**Hand-over: visit to a crop-spraying contractor**

The customer runs about a dozen machines from farm to farm and repairs them in his own yard. He wants a battery-powered agricultural spraying hexacopter drone with a 20 L tank. We expect to sell 2,000 a year.

What he needs:

- **Load:** 20 L of liquid (20 kg). With its battery but no liquid the machine may weigh 30 kg at most, so that two people can lift it.
- **Flight:** 0.14 h (just over 8 minutes) of hover with a nearly full tank, on the packs he already owns: 44.4 V, 22 Ah, 6 kg, 172 x 116 mm and 237 mm high. Full thrust must be at least 1.5 times take-off weight, for gusts.
- **Spraying:** a full tank out within 5 minutes, over a 5 m swath from 2 m above the crop. The lines see up to 5.8 bar. It must take ISO 10625 tips with a 15 mm flange and 8 mm flats.
- **Transport:** it travels on a trailer bed of 2.4 x 1.3 m. One person makes it ready without tools.
- **Rinsing:** the tank comes out without tools, and is filled through an opening of at least 75 mm.
- **Surroundings:** outdoors, wet with farm chemicals, hosed down every day.
- **Repair:** after a crash, a broken arm, motor or leg must be changed in the yard with hand tools. He will pay for the broken part, not for a new frame.

Our factory cost should stay under 4,000 euros without the battery.

It will be built at our plastics moulding and die-casting works. Our moulds have no unscrewing cores and no skewed slides, and final assembly is by hand.

## Design

## What it lifts and survives

I aim at 26 kg empty, so 46 kg at take-off: 46 x 9.81 / 6 = 75 N a rotor. I size the drives for 80 N, which covers 29 kg empty. I size the structure for 150 N a rotor; fatigue and creep of its wet nylon joints are still to be worked out. A 3 g landing puts 46 x 9.81 x 3 / 4 = 338 N on each of four legs.

## Decisions

**1. Propellers of 790 mm, driven directly.** For a given thrust, hover power falls as diameter grows. At 790 mm I estimate 5.4 kW; over 0.14 h that is 756 Wh of the pack's 977 Wh. At 610 mm it would be 7.0 kW and 980 Wh, a flat pack. The closest rotors are 1,103 mm apart, so their tips clear by 313 mm.

Each 80 N rotor needs an estimated 2.8 N m at 3,000 rpm, which is the motor's continuous rating; at 75 N it needs 2.6. At 4,000 rpm it gives about 142 N and needs 2.8 x (4/3)² = 5.0 N m, against a 5.5 peak. A gearbox would add a wearing part. The shaft runs in two sealed 6901 bearings, 26 mm apart.

**2. The tank drops through the middle of the body.** A tank behind the body would upset the balance as it drains. Here the liquid sits 35 mm ahead of centre, so draining shifts the balance by about 20 x 35 / 46 = 15 mm. Avionics go ahead of the tank and the battery behind. The HDPE tank holds about 14 L below its shoulder and the rest above, and rests on the body's side rails. Sprung catches hold tank and battery; a finger draws each back 9 mm, against 8 N rising to 16 N.

**3. One moulded tub carries everything.** Carbon plates on spacers need no mould, but cost more material and labour at 2,000 a year, and trap spray. The tub is PA6-GF30 with 3 mm walls. Beams beside each arm's saddle lead its moment into the walls, screwed aluminium plates close the side rails to boxes, and the floor's cells drain.

**4. The arms fold.** Open, the left and right motors stand 2,010 mm apart, too wide for the trailer however the blades are turned. Detachable arms would expose power plugs to spray at every move.

- The four side arms fold 114° along the body and snap into springy clips. The front pair lies 50 mm lower, and its hinges lean 7°; otherwise its rotors, which stand above the tube, would hit the rear arms.
- The nose and tail arms hang down.
- Folded, with the side arms' blades in line and the other two pairs across, it measures about 2.1 x 1.1 m.

**5. Straight carbon tubes with moulded joints.** Moulded carbon arms would break the cost aim. A 40 x 37 mm tube sees 150 N x 769 mm / 1,683 mm³ = 69 MPa at its socket. A 30 x 27 mm tube would be 2.5 times as limber.

The fold bolt doesn't carry flight loads: a threaded collar draws the knuckle's 51.5 mm shoulder onto the hinge base. Tipping about its edge, 150 N x 831 mm pulls that thread with 4.8 kN, about 3 MPa in shear. The base's shank sees 134 N m / 5,290 mm³ = 25 MPa where it enters the body. Sprung linings brake a falling arm with about 3.5 N m. A nose or tail arm weighs on its hinge with an estimated 8 N m, so they don't hold it: with the collar off, it could drop on someone's shins. A 5 mm detent pin through the hinge's ears therefore stops the knuckle's heel. It takes 8 N m / 10.4 mm = 770 N, about 17 MPa in the ears, and lets the motor sink by about 27 mm. To fold the arm, one undoes the collar, lifts the arm off the pin and only then draws it; a raised arm gets its pin before its collar. A pin left out holds nothing; that hazard remains until a spring drives the pin home, which isn't in the model yet.

**6. An arm comes off with four bolts.** A die-cast cap clamps each shank in its saddle with four M5 bolts. At full thrust the outer pair takes about 150 x 953 / 50 = 2.9 kN. A key in the saddle sets the arm's angle, so a new arm levels its own motor.

**7. Die-cast motor pods.** At 12,000 a year, milling pods from bar would cost too much. The A380 pod holds bearings, stator and driver board; its finned cover cools the transistors through a thermal pad. A gasket and grommets keep spray off the driver board. A peg in the pod's saddle enters the tube and sets the motor upright.

**8. Eight nozzles on four drop rods.** An 015 tip passes 0.59 L/min at 3 bar. Four would give 3.3 L/min even at 5.8 bar, six minutes a tank. Eight give 5 L/min at about 3.4 bar, within the pump's 5.5 L/min. The rods hang 130 mm inboard of the front motors and 335 mm inboard of the rear ones, with the outermost nozzles 977 mm from the centre line, and fold up on friction bolts.

**9. Splayed tube legs.** Legs of 28 mm tube stand on skids 616 mm apart. A hard landing bends a leg at its crossbar with 338 x sin 15.5° x 201 mm = 18 N m, about 26 MPa beside the rivet hole.

**10. Power in two halves.** One board in the nose and one in the tail each feed three drives: 3 x 55 = 165 A at full throttle, through a 180 A plug. Leads run inside the tubes, coiled with slack for folding. The battery plug is the isolator. It carries 250 A continuously and 500 A in bursts, so 330 A at full throttle is for bursts only.

Hoses are 12 mm from tank to main tee, 8 mm to each rod and 6 mm to each nozzle.

## How the pieces are made

- **Injection moulded, PA6-GF30:** body, battery box, catches, hinges, collars, gear fittings, rod and fork pieces, nozzle bodies, blades. Collar and valve-cap threads are cut afterwards, as our moulds can't unscrew; the nozzles' outside threads are cut on a lathe. The crossbar tees' sleeves are bored, as we have no skewed slides.
- **Injection moulded, other:** ASA hood, lid and rear cover; PP filler and outlet caps; TPU clips, strap and grommets; acetal nozzle caps; PC lamp lenses.
- **Blow moulded:** the tank, with its outlet spigot and feet welded on.
- **Die-cast, A380:** pods, pod clamps and covers, rotor caps, root caps. Bearing and rotor seats are machined.
- **Forged and milled, 7075-T6:** propeller hubs.
- **Sheet, 5052:** rail plates, avionics deck and radar bracket by laser; hub straps stamped.
- **Sawn 6061 tube:** legs, skids, crossbars, drop rods.
- **Bought:** carbon tubes, detent pins, motors, bearings, pump, avionics, radars, fittings, tips.

## Assembly and service

1. Set inserts and nuts in the body; fit boards, arm clips, rail plates and tank catch.
2. Fit lamps, pump, meter and battery box underneath, then the landing gear.
3. Bond and rivet each tube in its knuckle; add hinge base, collar and drive, and the pins of the nose and tail arms; clamp the arms in their saddles.
4. Hang the drop rods.
5. Plug in leads; fit deck, hood, lid and rear cover.
6. Drop in battery and tank. Fit propellers last, then the battery plug.

To change an arm, take off the cover over its root (and for the three front arms the avionics deck, which lies over their plugs, or for the others the lid and the tank, as their signal leads run under the tank's shoulder to the flight controller), unplug its leads, free its hose if it has one and undo four bolts.

## Check against the brief

- **20 L tank:** met; about 14 L lies below the shoulder, with more than 6 L of room above.
- **30 kg empty:** 26 kg intended; to be weighed.
- **0.14 h hover:** 77% of the pack on paper; to be tested.
- **His own packs:** they fit, with 2 mm to spare on each side in a 176 x 120 mm box; he must still tell us whether they have a QS12 plug and can give 330 A.
- **Thrust 1.5 times weight:** 852 / 451 N = 1.9, or 1.7 at 30 kg empty; to be tested on a stand.
- **Tank out in 5 minutes:** 4 minutes at 5 L/min; to be tested.
- **5 m swath:** to be tested, as downwash shapes it.
- **5.8 bar:** about 2.4 MPa in the nozzle's valve chamber (0.58 x 8 / 1.9); joints to be leak-tested.
- **ISO tips:** met; the cap takes the 15 mm flange in a 15.2 mm recess and the 8 mm flats in an 8.2 mm slot.
- **Trailer 2.4 x 1.3 m:** met, 2.1 x 1.1 m.
- **Ready without tools:** met for tools; collars, pins, rods and blades move by hand. That one person can do it isn't shown: the pull that frees an arm from its clip has to be worked out and tried.
- **Tank out without tools, 75 mm opening:** met; catch, hose and sensor plug come free by hand, and the opening is about 84 mm inside the cap's seal, or 97 mm with the filler ring off.
- **Daily hosing, farm chemicals:** to be tested. The covers over the power boards aren't sealed, so the boards need a coating, which the model lacks; each plastic and seal must be checked against his chemicals.
- **Yard repair:** met for tools and frame, missed for paying only for the broken part; arms, motors and legs are changed with hand tools, and none costs him a new frame. Where pieces are bonded he still pays for more than what broke: a burnt motor costs a pod too, a tube its knuckle and a leg its tee. Those joints must be screwed or clamped instead, or he must agree to the larger spares.
- **4,000 euros:** not costed. Straight tubes, one moulded tub and cast pods serve it.

Two more points stay open. The motors hover at nearly their continuous rating until the tank drains: they need a heat run, and above 29 kg empty a larger stator. And the nose and tail motors clear the ground by only about 20 mm as they swing down: the legs must grow, or the customer must agree to fold on level ground only.

design.py (build123d, millimetres) builds the pieces and their assembly, and ends with product, the parts list, where each made piece names the folder of its shop programs. Its other words: bodies: what moves as one, the first standing still; joins: how the copies of a body hold; joints: a tree, each at 0 in the pose drawn; stops: copies that meet at the end of a range; springs: their two ends; cables: drawn only; order: each copy with the way it comes from, and how far; show: about six seconds of the product at work; yearly: how many are made in a year; spec: the ratings, loads, sizes and flows of such a product; drives: what moves each axis; tools: tool points with their payload; balances: it walks, flies, swims or balances; tolerances: datums, sizes and fits that matter, by piece. Part 1 of 5:

FILE: design.py
"""Crop-spraying hexacopter, 20 L: a moulded body round a plug-in tank, six folding arms and four twin-nozzle drop rods."""

import math
from collections import namedtuple
from functools import cache

from build123d import *


DRAFT, RIB_DRAFT, LEAD_IN = 1, 0.6, 0.5
CLEAR = {3: 3.4, 4: 4.5, 5: 5.3, 6: 6.2}
NUT_FLATS, NUT_HEIGHT = {3: 5.5, 4: 7, 5: 8}, {3: 4, 4: 5, 5: 6.2}
TAPPING_D, PILOT_D, PILOT_DEPTH, BOSS_D = 2.9, 2.3, 10, 7

# Arms: rotor centres, and the way from each rotor in to the face of its hinge
TUBE_D, TUBE_BORE = 40, 37
NOSE_Y, SIDE_X, SIDE_Y, SWEEP = 1020, 1005, 565, 22.5
HIGH_Z, LOW_Z = 691, 641
SIDE_REACH, NOSE_REACH = 831, 556
DIP = 7  # the low arms sink as they fold, to pass under the high ones
FRONT_ROD, REAR_ROD, FRONT_CLIP, REAR_CLIP = 130, 335, 560, 655

# Arm hinge: x runs outward from the joint face
PIVOT, FOLD = (-34, 32), 114
EYE_D, EYE_HALF, TONGUE_HALF, EAR_GAP, EAR_HALF = 14, 9.2, 10, 10.2, 14.7
HINGE_LINING, DISC_SPRING = (EYE_D, CLEAR[5], EAR_GAP - EYE_HALF), (15, 5.2, 0.7, 0.8)  # sprung linings brake a falling arm with about 3.5 N m
THREAD_D, THREAD_PITCH, THREAD_LENGTH, EAR_FRONT, TONGUE_END = 55, 3, 18, -23, -37
TONGUE_RIB, TONGUE_FOOT, TONGUE_ROOT_HALF = 4.5, 11, 14  # the tongue is a channel: it alone carries an arm whose collar is off
EYE_CORE_D, EYE_CORE = 3, (-31.5, 25.5)
ARM_PIN, PIN_D, PIN_LENGTH, PIN_DRAWN, PIN_OUT = (-25, 42.2), 5, 34, 31, 36  # stops the heel of a nose or tail arm whose collar is off; drawn, it stays in one ear
THREAD_MIDDLE, THREAD_FLANK, THREAD_PLAY, THREAD_ROOT, COLLAR_BORE, COLLAR_ROOT = 53.4, 30, 0.2, 51.4, 51.8, 55.3  # moulded on the base
SHOULDER_D, SHOULDER_END, HEEL = 51.5, 20, (-22, 39.8)  # the collar's lip draws the knuckle's shoulder onto the base
HINGE_BORE, HINGE_WAIST, NECK_D, FLANGE_D, FLANGE_X, SHANK_D, SHANK_END = 44, -56, 47, 58, (-50, -46), 46, -142.5
SOCKET_D, SOCKET_END, TUBE_START = 46, 62, 3.5
RIVET_X, RIVET_D, RIVET_HOLE, RIVET_HEAD, RIVET_SEAT = 12.5, 4, 4.1, (8, 1.3), 23.8  # two blind rivets, sunk in the shoulder, clock the bonded tube and hold it
ROOT_BOLTS = [(x, y) for x in (-72, -122) for y in (-33, 33)]
CRADLES, NUT_SEAT, NUT_POCKET, NUT_PRESS = (-72, -97, -122, -141), -6, 5, 0.08
ROOT_CAP_X, ROOT_CAP_R, ROOT_FLANGE, ROOT_RIB = (-142, -63.5), 25.2, (0.2, 4.7), 6.5  # the bolts draw the flange down onto the saddle, which limits the squeeze
KEY_X, KEY_D, KEY_HEIGHT, KEY_TAPER = -122, 10, 3.4, 8  # a key in each saddle enters one of three holes in the shank: it sets the plane of the fold, and holds against roll and pull
# Lock collar: a union nut, which slides back along the tube once it is off its thread
COLLAR_D, COLLAR_MOUTH, COLLAR_END, COLLAR_WAIST, COLLAR_RIBS = 60, -20, 50, 23, 24
LIP_BORE, LIP_WIDTH, COLLAR_THREAD_END, COLLAR_TURNS = SOCKET_D + 0.4, 11, 4.6, 9  # drawn tight, with all the play behind the flanks
COLLAR_RING, RING_GROOVE, RING_X = 2, (49.2, 2.65), 27  # an O-ring grips the socket: the collar neither shakes loose nor, once off its thread, slides away

# Drive: x runs inboard from the rotor's axis, z up from the tube's
POD_D, POD_WALL, POD_RIM, DECK = 88, 2.5, -13, (6, 9)
NECK_HALF, NECK_WALL, NECK_BLEND, NECK_END, CLAMP_FRONT = 25, 5.5, 22, 56.5, 54.5
SADDLE_R, TUBE_END, END_WALL, SADDLE_END, EAR_DEPTH, CAP_EAR = 23, 60.5, 3.7, 102, 9, (1, 7)
POD_SCREWS = [(x, y) for x in (78, 91) for y in (-28, 28)]
CLAMP_WINDOWS, CLAMP_WINDOW, CLAMP_HOLE = (69.5, 89.5), (9, 22), 4
PEG_X, PEG_D, PEG_HOLE = 79.5, 4.9, 5  # a peg in the saddle enters a hole in the tube, and sets the motor upright
COVER_BOTTOM, COVER_WALL, LENS_X, LENS_SIZE = -20, 2, 45, (22, 32, 17)
COVER_SCREWS = [(x, y) for x in (-25, 25) for y in (-25, 25)]
COVER_THREAD, POD_GASKET, POD_GASKET_SET, LEAD_WINDOW = 7, 1, 0.8, (26, 12)  # the window lets an XT90 plug through
COVER_FINS, FIN_HEIGHT = [(14, 33), (21, 18), (28, 18), (35, 10)], 2  # distance from the arm's axis, half length
# Motor inside
BEARING_BORE, BEARING_D, BEARING_W, BEARING_Z = 12, 24, 6, (1, 27)
TOWER_D, TOWER_FOOT, TOWER_TOP, LIP_D, STATOR_SEAT = 30, -3, 34.5, 20, 13.5
CIRCLIP_D, CIRCLIP_W, CIRCLIP_T, CIRCLIP_Z = 25.2, 1.3, 1.2, -1.7
PRELOAD_SPRING = ((20, 23.6), 0.3, 2.3)  # diameters, thickness, free height: on the circlip, it presses both bearings up against the tower's lip
STATOR_D, STATOR_H, RING_Z, SPIGOT_D, SPIGOT_PLAY, SPIGOT_Z = 81, 20, (11, 35), 85, 0.06, 33.5
ROTOR_TOP, ROTOR_HUB_D, SHAFT_HEAD, SHAFT_PRESS, SHAFT_END, SHAFT_THREAD = 41, 15.6, (15, 2.5), 0.02, 2, 10  # the press only centres the shaft: its head and the end screw hold it
FAN_TOP, FAN_VANES, FAN_FOOT = 38.5, 12, 9  # vanes under the rotor cap draw air in below the magnet ring, up through the stator and out at the rim
MR60, MR60_PITCH, MR60_PIN, MR60_HOLE, PHASE_WINDOW, PHASE_Y = (21, 8, 11), 6.5, 3.5, 3.7, (24, 11), 23  # the three-pole plug between stator and driver
# Driver board, clamped between the bosses of pod and cover; the transistors under it lie on a thermal pad; the places of its leads
DRIVER_D, DRIVER_T, FET_Y, FET_HEIGHT, THERMAL_PAD = 79, 1.6, 13.5, 1, (42, 9, 0.5)
DRIVER_Z = POD_RIM - DRIVER_T
HEAT_PAD_Z = DRIVER_Z - FET_HEIGHT - THERMAL_PAD[2]
FEED_PAD, PULSE_SOCKET, LAMP_PAD = (31, 6), (22.7, -4), (33, -15.5)
# Propeller
PROP_R, BLADE_PIVOT, HUB_FOOT, HUB_TOP, PAD_D = 395, 27, 45, 54, 35
HUB_SCREWS = [(x, y) for x in (-10, 10) for y in (-17, 17)]
BLADE_ROOT, WASHER_D, WASHER_T, STRAP_T, STRAP_W, STRAP_LENGTH = 6, 24, 1.5, 3, 24, 88
SLEEVE_D, BLADE_BORE = 10, 10.2  # the bolt clamps a steel sleeve, on which the blade turns
BLADE_SPRING, WAVE_FITTED = ((10.5, 21), 0.3, 1.3), 1  # the wave washer that sets the blade's friction
BLADE_Z = HUB_TOP + WAVE_FITTED + WASHER_T + BLADE_ROOT / 2
STRAP_Z = BLADE_Z + BLADE_ROOT / 2 + WASHER_T
BLADE_FOLD = (-130, 137.5)  # toward the trailing edge until it meets the hub, toward the leading edge until it meets the strap
# radius, leading edge, trailing edge, height of the leading edge, pitch angle, camber, thickness, thickness of the edges
BLADE_ROWS = [(32, 15, -15, 0, 0, 0, 5.5, 4.5), (46, 17, -18, 0.3, 1, 0, 5.5, 4.5), (62, 18, -23, 2.6, 8, 0.6, 5.8, 3.4), (85, 21, -33, 5.8, 16, 2, 5.6, 1.6), (115, 25, -43, 7.8, 17, 3.4, 5, 1),
              (155, 25, -41, 7.4, 14, 3.4, 4.4, 1), (215, 22, -34, 6.6, 11, 2.8, 3.8, 1), (280, 18, -26, 7, 9, 2.2, 3.2, 1), (340, 13, -19, 7.6, 8, 1.6, 2.6, 1), (378, 8, -15, 8, 7, 1.1, 2.2, 1),
              (PROP_R, -1, -12, 7.8, 6, 0.4, 1.8, 1)]
BLADE_SECTION = [(0, 0), (0.1, 0.7), (0.35, 1), (0.7, 0.65), (1, 0)]  # share of the chord, share of the thickness

# Body
FLOOR, BODY_WALL, NOSE_RIM, RAIL_RIM, TAIL_RIM = 615, 3, 671, 700, 721
BODY_NOSE, RAIL_X, RAIL_Y = 411, 174, (-125, 83)
TANK_WAY = (126, -123, 63)  # half width, front, back
BATTERY, BATTERY_Y, BATTERY_Z, BATTERY_PLAY, BATTERY_PAD = (172, 116, 237), 142, 518, 2, (12, 60, 3.5)  # foam pads take up the play
BOARD, BOARD_CORNER, BOARD_Y, BOARD_Z, BOARD_T = (90, 80), 4, 255, 632, 2
BOARD_HOLES = [(x, y) for x in (-39, 39) for y in (-34, 34)]
# Sockets on a board (x, y, turn): a QS10 for the feed, then an XT90 for the end arm and for each side arm
Connector = namedtuple("Connector", "size pitch pin hole")
XT90, QS10, PLUG_SPIGOT, PLUG_GRIP = Connector((21, 10, 14), 11, 6, 6.2), Connector((30, 13, 16), 16, 7.8, 8), 10, 14
POWER_SOCKETS, SOCKET_KINDS = [(0, 31, 180), (0, -24, 0), (27, -16, 90), (-27, -16, -90)], [QS10, XT90, XT90, XT90]
XT30_SOCKETS, XT30_TOP = [(27, 8), (-27, 8), (-27, 20)], 10  # power module, bus hub, pump
DECK_Z, DECK_T, DECK_SIZE, DECK_Y = 692, 2, (196, 136), -245
MAST_AT, MAST = (0, -297), 74  # the compass stands close under the lid, far from the power leads
DECK_POSTS = [(s * x, y) for x, y in ((72, -304), (40, -186)) for s in (1, -1)]
WING_POST, BROW_POST, RAIL_POST = (158, 275), (77, 372), (150, 96)
GROMMETS = [(s * x, y) for x, y in ((45, -143), (55, -352)) for s in (1, -1)]
GROMMET_D, ANTENNA, ANTENNA_D = 16, (121, -350), 6.5
VENT_X, VENT_FOOT = (70, 82, 94, 106), 630
INSERT_D, INSERT_L, TAB = 5, 8, 4.5
RIB_TOP = 640
BEAM_T, BEAM_Y, BEAM_TOP, HIGH_BEAM_TOP, STRINGER_X = 3, 41, 655, 670, 50  # the beams that take the arms' moments into the walls
# A screwed plate closes each side rail to a box, which with the diagonal beams keeps the body from twisting
RAIL_PLATE, RAIL_PLATE_X, RAIL_PLATE_Z, RAIL_PLATE_T, RAIL_CORNER, RAIL_HOLE, POST_WAY = (41, 304), 150.3, 668, 2, 3, 4.1, 18
RAIL_ROWS = (-138, -82, -27, 27, 82, 138)
RAIL_HOLES = [(x, y) for x in (-13.5, 13.5) for y in RAIL_ROWS]
# Every cell of the floor drains: the right half's holes, and those between the cradles of each saddle
DRAIN_D, SADDLE_DRAINS = 4, [(x, 18) for x in (-63, -85, -109, -132)]
DRAINS = [(x, side * y) for x, y in ((25, 308), (128, 313), (150, 300), (182, 280), (60, 395), (100, 388), (150, 120), (150, 55)) for side in (1, -1)] + [
    (164, 0), (75, -255), (70, -200), (20, -140), (105, -135), (40, 71), (100, 73), (118, 130), (25, 212), (97, 170)]
TANK_GUIDES = [(126.5, -68), (126.5, 8), (30, -122.8), (30, 62.8)]  # tapered ribs that centre the tank in its way
# Hood and rear cover
SKIN, SKIRT = 2.5, 12
WING_TOP, TAIL_TOP, COWL_TOP, HOOD_BACK = NOSE_RIM + SKIRT, TAIL_RIM + SKIRT, BATTERY_Z + BATTERY[2] + BATTERY_PLAY, -171
BROW_SEAT, LID_CUP, LID_SLIDE = 760, 6.4, 5  # the lid slides back under the hatch's edge, and two sunk screws hold its front
LID_SEAT = BROW_SEAT + 2 * SKIN
HOOK_X, HOOK_Y, HOOK_Z, HOOK_W = 40, -197.5, 805, 12
LID_TOP = ((0, -405, 770), (116, -399, 759), (0, HOOD_BACK, 822))
HOOD_FRONT = ((0, -410, WING_TOP), (111, -402, WING_TOP), (0, -408.5, 768))
# The recess in the hood's front: its depth, and the bevelled frame round it
RECESS = 18
JAMB = ((106, -402, WING_TOP), (98, -384, WING_TOP), (107, -401, 743))
SOFFIT = ((0, -409, 751), (107, -401, 743), (0, -391, 749))
SILL = ((0, -412, WING_TOP), (50, -412, WING_TOP), (0, -382, WING_TOP + 1))
FAIRING = [((0, -407.5, WING_TOP), (40, -406, WING_TOP), (0, -404.5, 723)), ((48, -400, 697), (49, -380, 697), (19, -400, 723)), ((46, -400, WING_TOP), (47, -380, WING_TOP), (45, -400, 700)),
           ((0, -404, 723), (20, -404, 723), (0, -384, 724))]  # over the nose arm's clamp
BROW_DRAIN = (96, -392)
HOOD_SIDE = ((114, -396, 755), (104, HOOD_BACK, 806), (108, HOOD_BACK, WING_TOP))
HOOD_REAR = ((0, HOOD_BACK, WING_TOP), (50, HOOD_BACK, WING_TOP), (0, HOOD_BACK - 3, 820))
CHEEK = [((116, -392, WING_TOP), (164, -300, WING_TOP), (114, -392, 759)), ((114, -396, 757), (165, -300, 708), (110, -250, 745)), ((165, -300, WING_TOP), (110, -250, WING_TOP), (164, -301, 720))]
COWL = [((128, 90, TAIL_TOP), (128, 240, TAIL_TOP), (104, 90, COWL_TOP)), ((128, 240, TAIL_TOP), (55, 350, TAIL_TOP), (104, 222, COWL_TOP)), ((0, 350, TAIL_TOP), (55, 350, TAIL_TOP), (0, 262, COWL_TOP))]
# The battery's socket stands on two posts of the body, and reaches through the cowl, which lifts off over it
SOCKET_AT, SOCKET_SIZE, SOCKET_PITCH, SOCKET_Z, SOCKET_FLANGE, SOCKET_GASKET = (56, 240), (36, 18, 16), 50, 746.5, 3.5, (4, 6)
# The sprung catches of battery and tank: x runs toward the bolt's nose, from the housing's mouth
BATTERY_CATCH, TANK_CATCH, CATCH_TRAVEL = (-30, 214), (-136.5, 0), 9
BOLT_SECTION, BOLT_NOSE, BOLT_WINDOW, BOLT_RING, CATCH_PLAY = (16, 12), 21, (-29.5, 3.5, 9.6), 27, 0.2
CATCH_LENGTH, CATCH_LUG, CATCH_SCREWS = 32, (-29.5, -26.5), [(-9, -16), (-9, 16)]
CATCH_SPRING = (9, 0.9, 12, 39)  # outside, wire, coils, free length
BOX_SCREWS = [(x, BATTERY_Y + y) for x in (-102, 102) for y in (-42, -8)]
# One bracket on each side holds both folded arms; its screws' heights are from the body's underside
CLIP_Y, CLIP_W, CLIP_RING, CLIP_MOUTH, CLIP_JAW = -55, 20, 7, 35, 15
CLIP_FOOT, CLIP_WEB, CLIP_SCREWS, DRIVER_WAY = 6, 5, (10, 42), 9

# Tank
TANK_WALL, TANK_ROUND, TANK_COVE, TANK_FLOOR, SUMP = 2.5, 10, 3, 342, 5
TANK_LOWER = [((123, 0, 700), (123, 50, 700), (121, 0, 350)), ((0, -120, 700), (90, -117, 700), (0, -119, 350)), ((0, 60, 700), (90, 57, 700), (0, 59, 350)),
              ((95, -117, 700), (123, -92, 700), (93, -116, 350)), ((95, 57, 700), (123, 32, 700), (93, 56, 350)), ((0, 0, 760), (50, 0, 760), (0, 50, 760))]
TANK_UPPER = [((186, 0, 700), (186, 50, 700), (94, 0, 860)), ((126, 0, RAIL_RIM), (126, 50, RAIL_RIM), (186, 0, 702)), ((0, -168, 700), (100, -165, 700), (0, -168, 830)),
              ((100, -165, 815), (112, -165, 700), (186, -115, 700)), ((0, -168, 833), (0, -32, 862), (100, -32, 859)), ((0, -32, 862), (100, -32, 859), (0, 40, 862)),
              ((0, 80, 700), (100, 77, 700), (0, 80, 830)), ((0, 40, 862), (0, 80, 825), (100, 40, 858)), ((130, 76, 700), (186, 35, 700), (80, 76, 830))]
FILLER_AT, FILLER_LEAN, FILLER_D, FILLER_TOP = (0, -90, 850), 12, 102, 41
# The filler's ring screws on the neck, and comes off for rinsing; the cap plugs into the ring, and hangs on its strap while the tank is filled
BAND_D, BAND_FOOT, BAND_TOP, BAND_BORE = 113, 6, 45, 107.4
CAP_D, CAP_SKIRT, CAP_TOP, CAP_RIBS, PLUG_D, PLUG_END = 124, 28, 48, 12, 86, 38
# An O-ring of 50 Shore A lies in a groove of the ring; the cap's plug squeezes it by a fifth, so that it seals and holds the cap
CAP_SEAL, SEAL_GROOVE, SEAL_Z, PLUG_PLAY, PLUG_LEAD_IN = (85, 2.5), (89.6, 3), 42, 0.5, (0.8, 2)
TETHER_W, TETHER_T, TETHER_LUG, TETHER_SCREW, BUTTON_D = 17, 2.5, (36, 12), (13.5, 17), 6
OUTLET_Y, OUTLET_D, OUTLET_END, OUTLET_BORE, OUTLET_CAP_TOP, ELBOW_Z = -85, 36, 320, 24, 336, 283
GASKET_T, GASKET_SET = 2, 1.6
# The filler's thread is blown on the neck, and moulded in the ring as six lugs; they overlap by 1.7 a side
FILLER_PITCH, FILLER_TURNS, FILLER_FLANK, FILLER_PLAY, FILLER_CREST = 6, 2, 15, 0.6, 106.4
FILLER_THREAD_Z, FILLER_THREAD_TURN, THREAD_LUG_BORE, THREAD_LUGS, THREAD_LUG_W = 26, 185, 103, 6, 34
# The outlet is a moulded spigot with an M36 x 3 thread, welded on a flat of the floor
OUTLET_PAD, OUTLET_FLANGE, OUTLET_PITCH, OUTLET_THREAD_Z, OUTLET_CAP_BORE = 340, (44, 2.5), 3, (323.5, 331), 32.8
VENT_Y, BREATHER_D, BREATHER_X = 26, 2, 4.2  # air comes in past the umbrella valve as the tank empties
SENSOR_AT, SENSOR_D, SENSOR_PLUG = (50, -30), 12, (10, 14)
TANK_NOTCH, NOTCH_FLOOR, NOTCH_Z = (44, 17), 113.5, 610  # in the left side, for the tank's catch
FOOT_X, FOOT_Y, FOOT_SIZE, FOOT_Z, FOOT_RIBS = 90, -30, (46, 156), 310, (-50, 0, 50)

# Landing gear
LEG_D, BAR_D, GEAR_WALL, LEG_Y, SPLAY = 28, 25, 1.5, 128, 15.5
SKID_X, SKID_LENGTH, FOAM_D, FOAM_LENGTH, BAR_Z = 308, 644, 54, 168, 221
SKID_Z = FOAM_D / 2
LEG_TOP = (FLOOR - SKID_Z) / math.cos(math.radians(SPLAY))
LEG_START, BAR_START, CLAMP_WALL, CLAMP_GAP, LUG_HALF, LUG_WEB = 14, 19, 3, 0.5, 7.5, 4.5
TEE_RUN, TEE_BRANCH, TEE_SCREW, TEE_PITCH = 19, 48, 38, 19
BAR_TEE_RUN, BAR_TEE_SCREW, BAR_TEE_SLIT, BAR_TEE_BORE, BAR_TEE_CORE = 23, 41, 25, 28.2, 27
GEAR_SCREW, GEAR_PILOT, GEAR_CLEAR, GEAR_BOSS = (16, 3.9), 3.1, 4.2, (9.4, 9.5)  # thread-forming screws of the split clamps
LEG_SOCKET, LEG_SEAT, LEG_PINCH = 72, 34, 55
LEG_SCREWS = [(x, y) for x in (-5, 15) for y in (-24, 24)]
RADAR, RADAR_FLANGE, BRACKET_T, BRACKET_DROP, BRACKET_DEPTH = (70, 66, 19), (94, 4), 2, 37, 98
RADAR_HOLES = [(x, y) for x in (-41, 41) for y in (-21, 21)]
STRAP_FOOT, STRAP_WIDE = (1, 5), 12

# Drop rod: z runs up from the arm's axis
ROD_D, ROD_WALL, ROD_LENGTH, ROD_TOP, ROD_PIVOT, ROD_SOCKET_D = 20, 1, 168, -61, -51, 25
CLAMP_LENGTH, PINCH_X, KNUCKLE_R, HEAD_HALF, HEAD_FOOT, HEAD_END = 46, (-13, 13), 13, 14, -64, -99
CHEEK_HALF, ROD_BOLT_SEAT, ROD_BOLT_WELL = 20, 16.5, 12.5  # the bolt's head and its nut are sunk in the cheeks
FORK_TOP, FORK_END, FORK_SLOPE, FORK_SECTION, FORK_SCREW, TEE_AT = -190, -240, 22, (14, 18), (26, -242), (20, -224)
NOZZLE_X, VALVE_Z, STEM_D, STEM_Z = 100, -305, 16, (21, 49)
STEM_SCREW, STEM_LUG = (8.4, 38), 9.5  # a bolt across the fork's boss lies in a notch of the stem: it holds the nozzle and clocks it
# Nozzle inside, from the axis of its check valve
VALVE_THREAD, VALVE_FACE, SPRING_X, SPOUT_D, NOZZLE_END = 22, 24.5, (27.5, 41), 18, -26
FINE_PITCH, VALVE_THREAD_X = 1.5, (13.5, 19.5)
BAYONET_D, BAYONET_REACH, BAYONET_Z, BAYONET_DETENT = 4, 11.7, -21.5, 0.2  # the cap locks in a quarter turn
TIP_FLANGE, TIP_D, TIP_FLATS, FAN_OFFSET = (15, 2), 12, 8, 8  # the fans lie along the fork, turned just enough to miss each other
CARTRIDGE_D, CARTRIDGE_DEPTH, CARTRIDGE_TOP = 10, 12, STEM_Z[1] + 6
HOSE_DROP = -34

# Under the nose
PUMP_AT, PUMP_Z, PORT_Y, METER_AT, METER_TAB = (-50, -268), -30, -45, (96, -300), 24
TEE_Y, TEE_TAB, BRANCH_X = -174, (-25, 14), 75
PUMP_FEET = [(x, y) for x in (-27, 27) for y in (-15, 15)]

# Headlamps: a round lamp on a tapered bracket, on each side of the nose arm
HEADLAMP_AT, HEADLAMP_OFFSET, HEADLAMP_D, HEADLAMP_HALF, HEADLAMP_LENS = (58, -374), 19, 25, 10, (16, 0, 2)

ADD, CUT, KEEP = Mode.ADD, Mode.SUBTRACT, Mode.INTERSECT
ALONG_X, ALONG_Y, SIDE = Plane.YZ, Plane.ZX, Plane.XZ
FLIP, TO_X, TO_Y = Rot(180, 0, 0), Rot(0, 90, 0), Rot(-90, 0, 0)
FROM_X, FROM_Y = Rot(0, -90, 0), Rot(90, 0, 0)
CENTRE = ((0, 0),)


def lean(height, angle=DRAFT):
    return abs(height) * math.tan(math.radians(angle))


def spot(place, x=0, y=0, z=0):
    """A point of a placed frame."""
    return tuple((place * Pos(x, y, z)).position)


def way(place, x, y, z):
    """A direction of a placed frame."""
    return tuple(Vector(spot(place, x, y, z)) - place.position)


def both(spots):
    """The spots and their mirror images across the centre line."""
    return [(side * x, y) for x, y in spots for side in (1, -1)]


Arm = namedtuple("Arm", "name motor heading reach roll spin angle rod clip")
ARMS = [
    Arm("nose", (0, -NOSE_Y, HIGH_Z), -90, NOSE_REACH, -90, 1, 41, None, None),
    Arm("front right", (SIDE_X, -SIDE_Y, LOW_Z), -SWEEP, SIDE_REACH, -DIP, -1, 22, FRONT_ROD, FRONT_CLIP),
    Arm("rear right", (SIDE_X, SIDE_Y, HIGH_Z), SWEEP, SIDE_REACH, 180, 1, 73, REAR_ROD, REAR_CLIP),
    Arm("tail", (0, NOSE_Y, HIGH_Z), 90, NOSE_REACH, -90, -1, 90, None, None),
    Arm("rear left", (-SIDE_X, SIDE_Y, HIGH_Z), 180 - SWEEP, SIDE_REACH, 0, 1, -3, REAR_ROD, REAR_CLIP),
    Arm("front left", (-SIDE_X, -SIDE_Y, LOW_Z), 180 + SWEEP, SIDE_REACH, 180 + DIP, -1, 22, FRONT_ROD, FRONT_CLIP),
]
SIDE_ARMS = [arm for arm in ARMS if arm.rod]
END_ARMS = [arm for arm in ARMS if not arm.rod]


def drive_at(arm):
    return Pos(*arm.motor) * Rot(0, 0, arm.heading + 180)


def rotor_at(arm):
    return Pos(*arm.motor) * Rot(0, 0, arm.angle)


def root_at(arm):
    return Pos(*arm.motor) * Rot(0, 0, arm.heading) * Pos(-arm.reach, 0, 0)


def hinge_at(arm):
    return root_at(arm) * Rot(arm.roll, 0, 0)


def rod_at(arm):
    """+y is rearward on both sides."""
    return drive_at(arm) * Pos(arm.rod, 0, 0) * Rot(0, 0, 180 * (arm.motor[0] > 0))


def folded_tube(arm):
    """Where a folded tube crosses the plane of the arm clips."""
    folded = hinge_at(arm) * Pos(*PIVOT) * Rot(0, 0, FOLD) * Pos(-PIVOT[0], -PIVOT[1])
    along = Vector(way(folded, 1, 0, 0))
    return folded.position + along * ((CLIP_Y - folded.position.Y) / along.Y)


# On each rail's wall, x outward and y up
ARM_CLIPS = [Plane((side * RAIL_X, CLIP_Y, FLOOR), (side, 0, -lean(1)), (0, -side, 0)).location for side in (1, -1)]
CLIP_RINGS = [spot(ARM_CLIPS[0].inverse(), *folded_tube(arm))[:2] for arm in ARMS[1:3]]
CLIP_HOLES = [clip * Pos(0, y) * TO_X for clip in ARM_CLIPS for y in CLIP_SCREWS]
FILLER = Pos(*FILLER_AT) * Rot(FILLER_LEAN, 0, 0)
GEAR_SIDES = [Rot(0, 0, turn) for turn in (0, 180)]
# Each leg's frame stands on its skid's axis, z up the leg and x outward
LEGS = [side * Pos(SKID_X, y, SKID_Z) * Rot(0, -SPLAY, 0) for side in GEAR_SIDES for y in (-LEG_Y, LEG_Y)]
BAR_ON_LEG = (BAR_Z - SKID_Z) / math.cos(math.radians(SPLAY))
BAR_LENGTH = round(2 * (SKID_X - lean(BAR_Z - SKID_Z, SPLAY) - BAR_START))
LEG_FLANGE = Rot(0, SPLAY, 0)
HEADLAMPS, BRANCHES = both([HEADLAMP_AT]), both([(BRANCH_X, TEE_Y)])
CATCHES = [Pos(*BATTERY_CATCH, COWL_TOP) * Rot(0, 0, -90), Pos(*TANK_CATCH, FLOOR) * FLIP]
COWL_BOSSES, TANK_CATCH_SCREWS = ([spot(catch, x, y)[:2] for x, y in CATCH_SCREWS] for catch in CATCHES)
# Everything under the floor hangs on M4 inserts
FLOOR_SCREWS = ([spot(leg * Pos(0, 0, LEG_TOP) * LEG_FLANGE, x, y)[:2] for leg in LEGS for x, y in LEG_SCREWS] + BOX_SCREWS
                + [(PUMP_AT[0] + x, PUMP_AT[1] + y) for x, y in PUMP_FEET] + HEADLAMPS + BRANCHES + [(METER_AT[0] + METER_TAB, METER_AT[1]), (TEE_TAB[0], TEE_Y + TEE_TAB[1])] + TANK_CATCH_SCREWS)
BOARDS = [Pos(0, -BOARD_Y, BOARD_Z), Pos(0, BOARD_Y, BOARD_Z) * Rot(0, 0, 180)]
ON_BOARD = [Pos(x, y, BOARD_T) * Rot(0, 0, turn) for x, y, turn in POWER_SOCKETS]
WING_SCREWS = both([(WING_POST[0], -WING_POST[1])])
BROW_SCREWS = both([(BROW_POST[0], -BROW_POST[1])])
TAIL_SCREWS = both([WING_POST, BROW_POST, RAIL_POST])
SOCKET_SCREWS = [(SOCKET_AT[0], SOCKET_AT[1] + side * SOCKET_PITCH / 2) for side in (1, -1)]
RAIL_SCREWS = both([(RAIL_PLATE_X + x, y) for x, y in RAIL_HOLES])
FEET = [Pos(FOOT_X, FOOT_Y, 0), Pos(-FOOT_X, FOOT_Y, 0) * Rot(0, 0, 180)]


# Features that many pieces share. Each adds to, or cuts from, the part that is being built.


def turned(profile, at=Plane.XY, mode=ADD):
    """Corners (radius, height), revolved about the plane's normal."""
    with BuildSketch(Plane(at.origin, at.x_dir, -at.y_dir)) as section:
        Polygon(*profile, align=None)
    revolve(section.sketch, Axis(at.origin, at.z_dir), mode=mode)


def pegs(d, z0, z1, spots=CENTRE, draft=0, at=Plane.XY, mode=ADD):
    """Round bosses or holes, d across at z0, which narrow toward z1 by the draft."""
    radii = [d / 2, d / 2 - lean(z1 - z0, draft)][:: 1 if z1 > z0 else -1]
    with Locations(*[at.location * Pos(x, y, (z0 + z1) / 2) for x, y in spots]):
        if draft:
            Cone(*radii, abs(z1 - z0), mode=mode)
        else:
            Cylinder(d / 2, abs(z1 - z0), mode=mode)


def pad(outline, z0, z1, draft=0, corner=0, at=Plane.XY, mode=ADD):
    """An outline at z0, extruded to z1; it narrows that way by the draft."""
    sections = []
    for z, inset in ((z0, 0), (z1, lean(z1 - z0, draft)))[: 2 if draft else 1]:
        with BuildSketch(at.offset(z)) as section:
            Polygon(*grown(outline, -inset), align=None)
            if corner:
                fillet(section.vertices(), corner - inset)
        sections.append(section.sketch)
    if draft:
        loft(sections, ruled=True, mode=mode)
    else:
        extrude(sections[0], z1 - z0, dir=at.z_dir, mode=mode)


def grown(outline, by):
    """The outline with every side moved outward."""
    corners = [Vector(corner) for corner in outline]
    sense = math.copysign(1, sum(a.cross(b).Z for a, b in zip(corners, corners[1:] + corners[:1])))
    normals = [(b - a).normalized().cross(Vector(0, 0, sense)) for a, b in zip(corners, corners[1:] + corners[:1])]
    return [tuple(corner + (m + n) * (by / (1 + m.dot(n))))[:2] for corner, m, n in zip(corners, normals[-1:] + normals, normals)]


def box(x0, x1, y0, y1):
    return [(x0, y0), (x1, y0), (x1, y1), (x0, y1)]


def oblong(width, depth, x=0, y=0):
    return box(x - width / 2, x + width / 2, y - depth / 2, y + depth / 2)


def strip(a, b, width):
    a, b = Vector(a), Vector(b)
    across = (b - a).normalized().cross(Vector(0, 0, width / 2))
    return [tuple(corner)[:2] for corner in (a + across, b + across, b - across, a - across)]


def hexagon(flats):
    return [(flats / math.sqrt(3) * math.cos(k * math.pi / 3), flats / math.sqrt(3) * math.sin(k * math.pi / 3)) for k in range(6)]


def symmetric(half):
    """A whole outline from its right half."""
    return half + [(-x, y) for x, y in reversed(half) if x]


def level(z):
    return ((0, 0, z), (1, 0, z), (0, 1, z))


def faceted(facets, inside, inset=0):
    """The convex solid round a point, within facets (three corners and, if it has one, its own inset) and their mirror images."""
    with BuildPart() as solid:
        with Locations(inside):
            Box(1100, 1100, 1100)
        for a, b, c, *more in facets:
            normal = (Vector(b) - Vector(a)).cross(Vector(c) - Vector(a)).normalized()
            normal *= math.copysign(1, normal.dot(Vector(a) - Vector(inside)))
            point = Vector(a) - normal * (inset + sum(more))
            for side in (1, -1)[: 2 if abs(normal.X) > 1e-6 else 1]:
                split(bisect_by=Plane((side * point.X, point.Y, point.Z), z_dir=(side * normal.X, normal.Y, normal.Z)), keep=Keep.BOTTOM)
    return solid.part


def lug_rise(tube_d):
    """From a tube's axis to the axis of an M3 screw that clamps it."""
    return tube_d / 2 + CLAMP_WALL + 3


def pinch_lugs(spots, at, web=0):
    """Bosses on both sides of a slit, for M3 screws along the plane's normal; webs tie them to a ring round its x axis."""
    for end in (LUG_HALF, -LUG_HALF):
        pegs(9.4, 0, end, spots, DRAFT, at)
        for x, y in spots if web else ():
            pad(strip((x, 0), (x, y), web), 0, end, DRAFT, at=at)
    pegs(CLEAR[3], -LUG_HALF, LUG_HALF, spots, at=at, mode=CUT)


Thread = namedtuple("Thread", "pitch middle flank play")
HINGE_THREAD = Thread(THREAD_PITCH, THREAD_MIDDLE, THREAD_FLANK, THREAD_PLAY)
FILLER_THREAD = Thread(FILLER_PITCH, (FILLER_CREST + THREAD_LUG_BORE) / 2, FILLER_FLANK, FILLER_PLAY)


def thread_width(form, d, tip, rib=False):
    """At the diameter d, of a groove or a rib that is narrowest at the diameter tip."""
    return (form.pitch + (-form.play if rib else form.play)) / 2 + math.copysign(lean(d - form.middle, form.flank), (d - form.middle) * (form.middle - tip))


def helical(form, tip, base, start, turns, at=Plane.XY, mode=CUT):
    """Cuts a right-hand groove, or adds a rib, between two diameters, from start along the plane's normal."""
    corners = [(d / 2, side * thread_width(form, d, tip, mode == ADD) / 2) for d, side in ((tip, -1), (base, -1), (base, 1), (tip, 1))]
    with BuildPart(mode=Mode.PRIVATE) as half_turn:
        with BuildLine():
            Helix(form.pitch, form.pitch / 2, form.middle / 2)
        with BuildSketch(SIDE):
            Polygon(*corners, align=None)
        sweep(is_frenet=True)
    for k in range(2 * turns):
        add(at.location * Pos(0, 0, start + k * form.pitch / 2) * Rot(0, 0, 180 * k) * half_turn.part, mode=mode)


# Body


def beside_root(x, y):
    """A point of the front right arm's root, in plan."""
    return spot(root_at(ARMS[1]), x, y)[:2]


NOSE_PLAN = [(0, -BODY_NOSE), (112, -403), (149, -330), beside_root(-25, -50)]
ROOT_PLAN = [beside_root(-25, -32), beside_root(-53, -32), beside_root(-53, 37), beside_root(-58, 42), beside_root(-82, 42), (RAIL_X, -150)]
WING_PLAN = NOSE_PLAN + [beside_root(-25, 10), *ROOT_PLAN[-3:]]
BODY_PLAN = symmetric(NOSE_PLAN + ROOT_PLAN + [(x, -y) for x, y in reversed(NOSE_PLAN + ROOT_PLAN)])
ABOVE_RIM = [(-450, NOSE_RIM), (RAIL_Y[0], NOSE_RIM), (RAIL_Y[0] + 3, RAIL_RIM), (RAIL_Y[1] - 3, RAIL_RIM), (RAIL_Y[1], TAIL_RIM), (450, TAIL_RIM), (450, 800), (-450, 800)]
TANK_PLAN = box(-TANK_WAY[0], TANK_WAY[0], *TANK_WAY[1:])
BATTERY_PLAN, BATTERY_CORNER = grown(oblong(*BATTERY[:2], 0, BATTERY_Y), BATTERY_PLAY + 2), 8
POSTS = ([(at, WING_TOP - SKIN) for at in WING_SCREWS] + [(at, BROW_SEAT) for at in BROW_SCREWS]
         + [(at, TAIL_TOP - SKIN) for at in TAIL_SCREWS] + [(at, DECK_Z) for at in DECK_POSTS] + [(at, SOCKET_Z) for at in SOCKET_SCREWS])
# Floor ribs of the right half: in the nose and the tail alike, and in the nose or the side rail only
RIBS = [((77, 323), (77, 405)), ((139, 275), WING_POST), (WING_POST, (172, 304))]
OTHER_RIBS = [((40, -186), (32, -207))] + [((128, y), (173, y)) for y in RAIL_ROWS[1:-1]]


def post_well(top):
    """The width of the core that hollows a post from below."""
    return max(5, round((top - FLOOR) / 11))


@cache
def saddle(height):
    """The ribs and bosses that carry an arm's root, down from its axis."""
    with BuildPart() as part:
        for x in CRADLES:
            pad(oblong(2.4, 2 * BEAM_Y - 1, x), 0, -height, -RIB_DRAFT)
        for x, y in ROOT_BOLTS:
            for width, top in ((9, 0), (13.4, NUT_SEAT - NUT_POCKET + 2)):
                pad(strip((x, y), (x, math.copysign(BEAM_Y - 0.5, y)), width), top, -height, -RIB_DRAFT)
        pegs(14, 0, -height, [*ROOT_BOLTS, (KEY_X, 0)], -RIB_DRAFT)
        for x, y in ROOT_BOLTS:  # a groove thins each boss where it meets its beam
            pad(oblong(16, 2, x, math.copysign(BEAM_Y - BEAM_T, y)), 0, NUT_SEAT / 2, 3, mode=CUT)
        pegs(SHANK_D, SHANK_END, 0, at=ALONG_X, mode=CUT)
    return part.part


def floor_beams(foot):
    """The right half's beams: one on each side of every saddle, one across behind the nose's and the tail's, two that run aft from the nose, and the diagonals."""
    nose, front, rear, tail = (root_at(arm) for arm in ARMS[:4])
    inner, wall, lap = CRADLES[-1], -54.5, BEAM_T / 2
    beams = [(root, -50, inner - 1, side, HIGH_BEAM_TOP) for root, side in ((nose, 1), (tail, -1))]
    beams += [(front, wall + lap, -245, -1, BEAM_TOP), (front, -75, -196, 1, BEAM_TOP), (rear, wall + lap, -188, 1, HIGH_BEAM_TOP), (rear, -75, -180, -1, HIGH_BEAM_TOP)]
    lines = [(spot(root, start, side * BEAM_Y), spot(root, end, side * BEAM_Y), top) for root, start, end, side, top in beams]
    # Short stubs meet the walls squarely, where a beam would run into them as a wedge
    for root, side, top in ((front, -1, BEAM_TOP), (rear, 1, HIGH_BEAM_TOP)):
        lines.append((spot(root, wall, side * BEAM_Y), spot(root, wall, side * (BEAM_Y - 8)), top))
    for (x, y, _), guide, top in ((spot(front, -195, BEAM_Y), TANK_WAY[1], BEAM_TOP), (spot(rear, -187, BEAM_Y), BATTERY_PLAN[2][1], HIGH_BEAM_TOP)):
        lines.append(((x, y), (x, guide), top))
    across = [spot(root, inner)[1] for root in (nose, tail)]
    lines += [((BEAM_Y - 2, y), (RAIL_X, y), BEAM_TOP) for y in across] + [((STRINGER_X, across[0]), (STRINGER_X, -215), BEAM_TOP), ((0, -194), (0, TANK_WAY[1]), BEAM_TOP)]
    for root, side, y, top in ((front, -1, across[0], RAIL_PLATE_Z), (rear, 1, across[1], RAIL_RIM)):
        lines += [(spot(root, start, side * BEAM_Y), (x, y), top) for start, x in ((-106, 58), (-89, 139))]
    # The rail's inner wall runs on to both saddles, and is tied to the battery's guide
    rail, guide = TANK_WAY[0] + 1.2, BATTERY_PLAN[2][0] + 1
    ends = [spot(root, -136, side * BEAM_Y)[1] for root, side in ((front, 1), (rear, -1))]
    lines += [((rail, y), (rail, end), RAIL_PLATE_Z) for y, end in zip(TANK_WAY[1:], ends)] + [(spot(front, -75, BEAM_Y), spot(front, -137.5, BEAM_Y), RAIL_PLATE_Z)]
    lines += [((rail, 75), (guide, 94), HIGH_BEAM_TOP), ((78, TANK_WAY[2]), (78, 81), RAIL_RIM - 10), (spot(front, -226, -BEAM_Y), spot(front, -195, BEAM_Y), BEAM_TOP)]
    with BuildPart() as part:
        for a, b, top in lines:
            pad(strip(a[:2], b[:2], BEAM_T), top, foot, -RIB_DRAFT)
        pad(grown(BODY_PLAN, -0.7), FLOOR, TAIL_RIM, -DRAFT, mode=KEEP)
        split(bisect_by=Plane.YZ)
    return part.part


@cache
def body_wells():
    """What the underside's steel forms: wells that end in a tight pocket for each root nut, and the hollows of the posts, keys and bosses."""
    half, pocket = NUT_FLATS[5] / 2 + 0.2, NUT_SEAT - NUT_POCKET
    well = symmetric([(0, -4.9), (half, -2.5), (half, 6)])
    with BuildPart() as part:
        for arm in ARMS:
            for x, y in ROOT_BOLTS:
                pad(well, pocket, FLOOR - arm.motor[2], -RIB_DRAFT, at=Plane(root_at(arm) * Pos(x, y) * Rot(0, 0, 180 * (y < 0))))
                pad(hexagon(NUT_FLATS[5] - NUT_PRESS), NUT_SEAT, pocket, at=Plane(root_at(arm) * Pos(x, y) * Rot(0, 0, 30)))
        pegs(8, HIGH_Z - SHANK_D / 2 - 2.5, FLOOR, [spot(root_at(arm), KEY_X)[:2] for arm in ARMS if arm.motor[2] == HIGH_Z], -RIB_DRAFT)
        pegs(4, LOW_Z - SHANK_D / 2 - 0.5, FLOOR, both([beside_root(KEY_X, -lean(SHANK_D / 2, DIP))]), -DRAFT)
        pegs(5, RAIL_PLATE_Z - GEAR_SCREW[0] - 2, FLOOR, RAIL_SCREWS, -RIB_DRAFT)
        for at, top in POSTS:
            pegs(post_well(top), top - PILOT_DEPTH - 2.5, FLOOR, [at], -RIB_DRAFT)
    return part.part


def shank_notch(arm, mode=ADD):
    """Where an arm's root passes the wall."""
    notch = Plane(root_at(arm) * ALONG_X.location)
    pegs(SHANK_D, -62, -45, at=notch, mode=mode)
    pad(symmetric([(SHANK_D / 2, 0), (SHANK_D / 2 + 2.2, 40)]), -62, -45, at=notch, mode=mode)


def make_body(drilled=True):
    inside, deck = FLOOR + BODY_WALL, FLOOR + BODY_WALL / 2
    with BuildPart() as fittings:
        add(floor_beams(deck))
        for (ax, ay), (bx, by) in OTHER_RIBS + RIBS + [((a[0], -a[1]), (b[0], -b[1])) for a, b in RIBS]:
            pad(strip((ax, ay), (bx, by), 2), RIB_TOP, deck, -RIB_DRAFT)
        for x, y in RAIL_HOLES:
            pegs(GEAR_BOSS[0], RAIL_PLATE_Z, deck, [(RAIL_PLATE_X + x, y)], -RIB_DRAFT)
            pad(oblong(9, 5, RAIL_PLATE_X + x + math.copysign(5, x), y), RAIL_PLATE_Z, deck, -RIB_DRAFT)
        for side in (1, -1):  # a slot that keeps the arm clip's nuts from turning
            y = CLIP_Y + side * (NUT_FLATS[4] / 2 + 1.35)
            pad(box(RAIL_X - BODY_WALL - NUT_HEIGHT[4], RAIL_X - 1, y - 1, y + 1), FLOOR + CLIP_SCREWS[1] + 4, deck, -0.52)
        mirror(about=Plane.YZ)
        for at, top in POSTS:
            pegs(post_well(top) + 4.5, top - PILOT_DEPTH + 0.5, deck, [at], -RIB_DRAFT)
            pegs(BOSS_D, top, top - PILOT_DEPTH, [at], -DRAFT)
            pegs(PILOT_D, top, top - PILOT_DEPTH, [at], mode=CUT)
        pad(strip(SOCKET_SCREWS[1], (SOCKET_AT[0], BATTERY_PLAN[2][1]), 12), TAIL_RIM - 1, deck, -RIB_DRAFT)
        for arm in ARMS:
            add(root_at(arm) * saddle(arm.motor[2] - deck))
        pegs(10, inside + INSERT_L, deck, FLOOR_SCREWS, -DRAFT)
        board_bosses = [spot(board, x, y)[:2] for board in BOARDS for x, y in BOARD_HOLES]
        pegs(BOSS_D - 0.5, BOARD_Z, deck, board_bosses, -DRAFT)
        pegs(PILOT_D, BOARD_Z, inside, board_bosses, RIB_DRAFT, mode=CUT)
        # The walls that guide the tank and the battery; the tank's shoulder rests on the two along its sides
        pad(grown(TANK_PLAN, 2.4), RAIL_RIM, deck, -RIB_DRAFT)
        pad(oblong(2 * TANK_WAY[0] - 7, 300), RAIL_RIM - 10, RAIL_RIM + 1, -20, mode=CUT)
        with BuildPart():  # the battery's guide rises to the rear cover, and its low front edge is flared
            pad(grown(BATTERY_PLAN, 2), TAIL_RIM, deck, -RIB_DRAFT, BATTERY_CORNER + 2)
            pad(ABOVE_RIM, -300, 300, at=ALONG_X, mode=CUT)
            pad(box(-80, 80, BATTERY_PLAN[0][1] + 0.5, BATTERY_Y), RAIL_RIM - 5, RAIL_RIM + 1, -20, mode=CUT)
    with BuildPart() as part:
        pad(BODY_PLAN, FLOOR, TAIL_RIM + 1, -DRAFT)
        pad(grown(BODY_PLAN, lean(BODY_WALL) - BODY_WALL), inside, TAIL_RIM + 2, -DRAFT, mode=CUT)
        for x, _ in both([(x, 0) for x in VENT_X]):
            face = -BODY_NOSE + abs(x) * (BODY_NOSE + NOSE_PLAN[1][1]) / NOSE_PLAN[1][0]
            pad(box(x - 2, x + 2, face - 3.5, face + 1.2), NOSE_RIM, VENT_FOOT, DRAFT)
        pad(ABOVE_RIM, -300, 300, at=ALONG_X, mode=CUT)
        for arm in ARMS:
            shank_notch(arm, CUT)
        add(fittings.part)
        pad(TANK_PLAN, RAIL_RIM, FLOOR, RIB_DRAFT, mode=CUT)
        pad(BATTERY_PLAN, TAIL_RIM, FLOOR, RIB_DRAFT, BATTERY_CORNER, mode=CUT)
        pegs(6.4, FLOOR, FLOOR + 50, both(TANK_GUIDES), 2)
        for arm in ARMS:
            pegs(KEY_D + 2 * lean(1, KEY_TAPER), -1, KEY_HEIGHT, draft=KEY_TAPER, at=Plane(hinge_at(arm) * Rot(-90 * round(arm.roll / 90), 0, 0) * Pos(KEY_X, 0, -SHANK_D / 2)))
        add(body_wells(), mode=CUT)
        with Locations(*[root_at(arm) * Pos(x, y, NUT_SEAT / 2) for arm in ARMS for x, y in ROOT_BOLTS]):
            Cylinder(CLEAR[5] / 2, -NUT_SEAT, mode=CUT)
        pegs(INSERT_D, inside, inside + INSERT_L, FLOOR_SCREWS, mode=CUT)
        pegs(CLEAR[4], FLOOR, inside, FLOOR_SCREWS, mode=CUT)
        pegs(GEAR_PILOT + 0.2, RAIL_PLATE_Z, RAIL_PLATE_Z - GEAR_SCREW[0], RAIL_SCREWS, RIB_DRAFT, mode=CUT)
        pegs(DRAIN_D, FLOOR, inside, both(DRAINS) + [spot(root_at(arm), x, y)[:2] for arm in ARMS for x, y in SADDLE_DRAINS], mode=CUT)
        pegs(GROMMET_D, FLOOR, inside, GROMMETS, mode=CUT)
        pegs(ANTENNA_D, FLOOR, inside, both([ANTENNA]), mode=CUT)
        if drilled:
            with Locations(*CLIP_HOLES):
                Cylinder(CLEAR[4] / 2, 2 * BODY_WALL + 1, mode=CUT)
    return part.part


def make_rail_plate():
    with BuildPart() as part:
        pad(oblong(*RAIL_PLATE), 0, RAIL_PLATE_T, corner=RAIL_CORNER)
        pegs(RAIL_HOLE, 0, RAIL_PLATE_T, RAIL_HOLES, mode=CUT)
        pegs(POST_WAY, 0, RAIL_PLATE_T, [(0, RAIL_POST[1])], mode=CUT)
    return part.part


def notch_aprons(arms, roof):
    """Hang from a cover behind the notches in the body's wall, and close them round the shanks."""
    for arm in arms:
        with BuildPart(mode=Mode.PRIVATE) as apron:
            pad(oblong(2.4, 56, -58.8), roof - arm.motor[2] + 0.5, 1, RIB_DRAFT)
            pegs(SHANK_D + 0.6, -62, -55, at=ALONG_X, mode=CUT)
        add(root_at(arm) * apron.part)


HOOD_INSIDE = (0, -300, 720)
HOOD_PLAN = grown(symmetric(WING_PLAN + [(RAIL_X, RAIL_Y[0] - 3)]), lean(NOSE_RIM - FLOOR))
TAIL_PLAN = grown(symmetric([(x, -y) for x, y in WING_PLAN] + [(RAIL_X, RAIL_Y[1] + 2)]), lean(TAIL_RIM - FLOOR))
HATCH_Z, HATCH_LEAN, SKIRT_LEAN = (750, 830), 3, 3.5
HATCH_PLAN = symmetric([(55, -378), (55, -356), (92, -356), (86, -200)])
BEFORE_HOOD, PANEL = (0, -400, 730), (*HOOD_FRONT, RECESS)


def hood_recess():
    """What lies within the frame, in front of the creased panel and of the fairing."""
    with BuildPart() as part:
        add(faceted([JAMB, SOFFIT, SILL], BEFORE_HOOD))
        add(faceted([PANEL], HOOD_INSIDE), mode=CUT)
        add(faceted(FAIRING, HOOD_INSIDE), mode=CUT)
    return part.part

def brow_hollow():
    """The brow is cored from above, under the lid, and drains at both ends."""
    a, b, (x, y, z) = HOOD_FRONT
    with BuildPart() as part:
        add(faceted([JAMB, (a, b, (x, y - 3, z), 2 * SKIN)], BEFORE_HOOD))
        add(faceted([PANEL], HOOD_INSIDE), mode=CUT)
        add(faceted([SOFFIT], BEFORE_HOOD, -SKIN), mode=CUT)
        pegs(3, BROW_SEAT - 10, BEFORE_HOOD[2], both([BROW_DRAIN]), DRAFT)
    return part.part


def hood_form(inset, foot):
    """The hood as one solid down to foot: its outside, or with an inset the room in it."""
    roof, base = (*LID_TOP, SKIN), (*level(foot if inset else WING_TOP - 1), -inset)
    with BuildPart() as part:
        add(faceted([HOOD_FRONT, *CHEEK, roof, HOOD_REAR, base], HOOD_INSIDE, inset))
        add(faceted([HOOD_FRONT, CHEEK[0], HOOD_SIDE, roof, HOOD_REAR, base], HOOD_INSIDE, inset))
        pad(grown(HOOD_PLAN, -inset), foot, WING_TOP - inset, SKIRT_LEAN)
        if inset:
            with BuildPart(mode=CUT):
                add(faceted([JAMB, level(WING_TOP)], BEFORE_HOOD, -inset))
                add(faceted([PANEL], HOOD_INSIDE, inset), mode=CUT)
                add(faceted(FAIRING, HOOD_INSIDE, inset), mode=CUT)
        else:
            add(hood_recess(), mode=CUT)
            add(brow_hollow(), mode=CUT)
        for x, y in BROW_SCREWS:  # a channel for each cup of the lid
            half = LID_CUP / 2 + SKIN + 0.5 + inset
            pad(box(x - half, x + half, y - RECESS, y + half), BROW_SEAT + SKIN - inset, BROW_SEAT + 15, -3, mode=CUT)
    return part.part


def make_hood():
    arch = Plane(root_at(ARMS[0]) * ALONG_X.location)
    with BuildPart() as part:
        add(hood_form(0, NOSE_RIM))
        add(hood_form(SKIN, NOSE_RIM), mode=CUT)
        for x, y in both([(HOOK_X, HOOK_Y)]):  # level pads for the lid's hooks
            pad(box(x - HOOK_W / 2 - 1, x + HOOK_W / 2 + 1, y - 1, y + LID_SLIDE - 1), HOOK_Z, HOOK_Z + 3.4, -3)
        notch_aprons(ARMS[1::4], WING_TOP - SKIN)
        for x, y in both([(RAIL_PLATE_X, RAIL_Y[0] - 3)]):  # the leads pass under the skirt
            pad(oblong(24, 10, x, y), NOSE_RIM, WING_TOP - SKIN - 1, 3, mode=CUT)
        pad(HATCH_PLAN, *HATCH_Z, -HATCH_LEAN, mode=CUT)
        pegs(SHANK_D + 1, -68, -45, at=arch, mode=CUT)
        pad(symmetric([(SHANK_D / 2 + 0.5, 0), (SHANK_D / 2 + 2, -30)]), -68, -45, at=arch, mode=CUT)
        pegs(CLEAR[3], BROW_SEAT, LID_SEAT, BROW_SCREWS, mode=CUT)
        pegs(CLEAR[3], NOSE_RIM, WING_TOP, WING_SCREWS, mode=CUT)
    return part.part


LID_EDGES = [(*HOOD_FRONT, -1), ((117, -396, 755), (107, HOOD_BACK, 806), (113, HOOD_BACK, WING_TOP)), (*HOOD_REAR[:2], LID_TOP[2], 1.5)]


def make_lid():
    tip, low = HOOK_Y + LID_SLIDE - 1, HOOK_Z - SKIN
    hook = [(HOOK_Y - SKIN, HOOK_Z + 5.2), (HOOK_Y - 2, low), (tip, low), (tip, HOOK_Z - 1), (tip - 2, HOOK_Z - 0.1), (HOOK_Y, HOOK_Z), (HOOK_Y, HOOK_Z + 5.2)]
    with BuildPart() as part:
        add(faceted([LID_TOP, *LID_EDGES, level(700)], HOOD_INSIDE))
        add(faceted([(*LID_TOP, SKIN)], HOOD_INSIDE), mode=CUT)
        with BuildPart():
            pegs(LID_CUP + 2 * SKIN - 1, LID_SEAT - SKIN, LID_SEAT + 6, BROW_SCREWS, -3)
            add(faceted([(*LID_TOP, SKIN / 2)], HOOD_INSIDE), mode=KEEP)
        pegs(LID_CUP, LID_SEAT, LID_SEAT + 8, BROW_SCREWS, -DRAFT, mode=CUT)
        pegs(CLEAR[3], BROW_SEAT, LID_SEAT, BROW_SCREWS, mode=CUT)
        for x in (HOOK_X, -HOOK_X):
            pad(hook, x - HOOK_W / 2, x + HOOK_W / 2, at=ALONG_X)
    return part.part


def tail_form(inset, foot):
    """The rear cover as one solid down to foot: its outside, or with an inset the room in it."""
    front = ((0, RAIL_Y[1] + 3, TAIL_TOP), (50, RAIL_Y[1] + 3, TAIL_TOP), (0, RAIL_Y[1] + 6, COWL_TOP))
    with BuildPart() as part:
        pad(grown(TAIL_PLAN, -inset), foot, TAIL_TOP - inset, 2)
        add(faceted([*COWL, front, level(COWL_TOP), (*level(TAIL_TOP - inset - 1), -inset)], (0, 200, 745), inset))
        pad(grown(box(-BATTERY[0] / 2 - 3, BATTERY[0] / 2 + 3, 0, BATTERY_Y + BATTERY[1] / 2 + 3), inset), foot, COWL_TOP + 1, -2, mode=CUT)  # leads the pack, and rain, into the guide
    return part.part


def make_rear_cover():
    with BuildPart() as part:
        add(tail_form(0, TAIL_RIM))
        add(tail_form(SKIN, TAIL_RIM), mode=CUT)
        notch_aprons(ARMS[2:5], TAIL_TOP - SKIN)
        pegs(GEAR_BOSS[0], COWL_TOP - 1, COWL_TOP - 13, COWL_BOSSES, DRAFT)
        pegs(GEAR_PILOT, COWL_TOP, COWL_TOP - 13, COWL_BOSSES, -RIB_DRAFT, mode=CUT)
        pad(oblong(SOCKET_SIZE[1] + 1.5, SOCKET_SIZE[0] + 1.5, *SOCKET_AT), COWL_TOP - SKIN, COWL_TOP, corner=2.5, mode=CUT)
        pegs(CLEAR[3], TAIL_RIM, TAIL_TOP, TAIL_SCREWS, mode=CUT)
    return part.part


def make_socket_gasket():
    (width, thickness), window = SOCKET_GASKET, oblong(*SOCKET_SIZE[:2])
    with BuildPart() as part:
        pad(grown(window, width), 0, thickness, corner=2 + width)
        pad(window, 0, thickness, corner=2, mode=CUT)
    return part.part


BOX_PLAN = grown(oblong(*BATTERY[:2], 0, BATTERY_Y), BATTERY_PLAY)


def make_battery_box():
    with BuildPart() as part:
        pad(grown(BOX_PLAN, BODY_WALL), BATTERY_Z - BODY_WALL, FLOOR, -RIB_DRAFT, 5)
        pad(oblong(2 * BOX_SCREWS[-1][0] + 14, BATTERY[1] + 16, 0, BATTERY_Y), FLOOR, FLOOR - TAB, DRAFT, 6)
        pad(BOX_PLAN, BATTERY_Z, FLOOR, -RIB_DRAFT, 2, mode=CUT)
        for y in (-26, 26):
            pad(oblong(38, 58, BATTERY_Y + y, (BATTERY_Z + FLOOR) / 2), -100, 100, corner=8, at=ALONG_X, mode=CUT)
        pegs(CLEAR[4], FLOOR - TAB, FLOOR, BOX_SCREWS, mode=CUT)
        pegs(2 * DRAIN_D, BATTERY_Z - BODY_WALL, BATTERY_Z, grown(BOX_PLAN, -6), mode=CUT)
    return part.part


CATCH_WAY = (BOLT_SECTION[0] + 2 * CATCH_PLAY, BOLT_SECTION[1] + 2 * CATCH_PLAY)


def make_catch_housing():
    """A channel over the bolt; its lug stands in the bolt's window, seats the spring and stops the bolt when it is shut."""
    (width, height), (x, y) = CATCH_WAY, CATCH_SCREWS[-1]
    with BuildPart() as part:
        pad(oblong(CATCH_LENGTH, width + 2 * SKIN + 0.4, -CATCH_LENGTH / 2), 0, height + BODY_WALL, DRAFT)
        pad(oblong(15, 2 * y + 12, x), 0, TAB, DRAFT, 5)
        pad(oblong(2 * CATCH_LENGTH, width, -CATCH_LENGTH / 2), height, 0, -DRAFT, mode=CUT)
        pad(box(*CATCH_LUG, 0.4 - BOLT_WINDOW[2] / 2, BOLT_WINDOW[2] / 2 - 0.4), height, 1, RIB_DRAFT)
        pegs(CLEAR[4], 0, TAB, CATCH_SCREWS, mode=CUT)
    return part.part


def make_catch_bolt():
    """About its middle height. What goes in pushes the bevel aside; a finger in the ring draws it back until its head meets the housing."""
    (width, height), (back, front, window) = BOLT_SECTION, BOLT_WINDOW
    low, high, ring = -height / 2, height / 2, [(-CATCH_LENGTH - BOLT_RING / 2 - 1, 0)]
    with BuildPart() as part:
        pad(box(-CATCH_LENGTH - 5, CATCH_TRAVEL + 1, -width / 2, width / 2), low, high, RIB_DRAFT)
        pad(box(CATCH_TRAVEL, BOLT_NOSE, -width / 2 - 3, width / 2 + 3), low, high, RIB_DRAFT)
        pegs(BOLT_RING, low, high, ring, DRAFT)
        pegs(BOLT_RING - 6, low, high, ring, -DRAFT, mode=CUT)
        pad(box(back, front, -window / 2, window / 2), low, high, -RIB_DRAFT, mode=CUT)
        for x0, x1 in ((front + 2.5, CATCH_TRAVEL + 3), (back - 4.5, back - 2)):
            pad(box(x0, x1, -window / 2, window / 2), low, high - 4, DRAFT, mode=CUT)
        pad(box(CATCH_TRAVEL + 2.5, BOLT_NOSE - 6, -width / 2, width / 2), low, low + 4.5, DRAFT, mode=CUT)
        split(bisect_by=Plane((BOLT_NOSE, 0, low + 1.5), z_dir=(1, 0, 0.9)), keep=Keep.BOTTOM)
    return part.part


DECK_SLOTS = [(x, DECK_Y) for x in (-34, 34)]
DECK_SLOT, SLOT_CORNER, DECK_CORNER = (16, 34), 6, 8
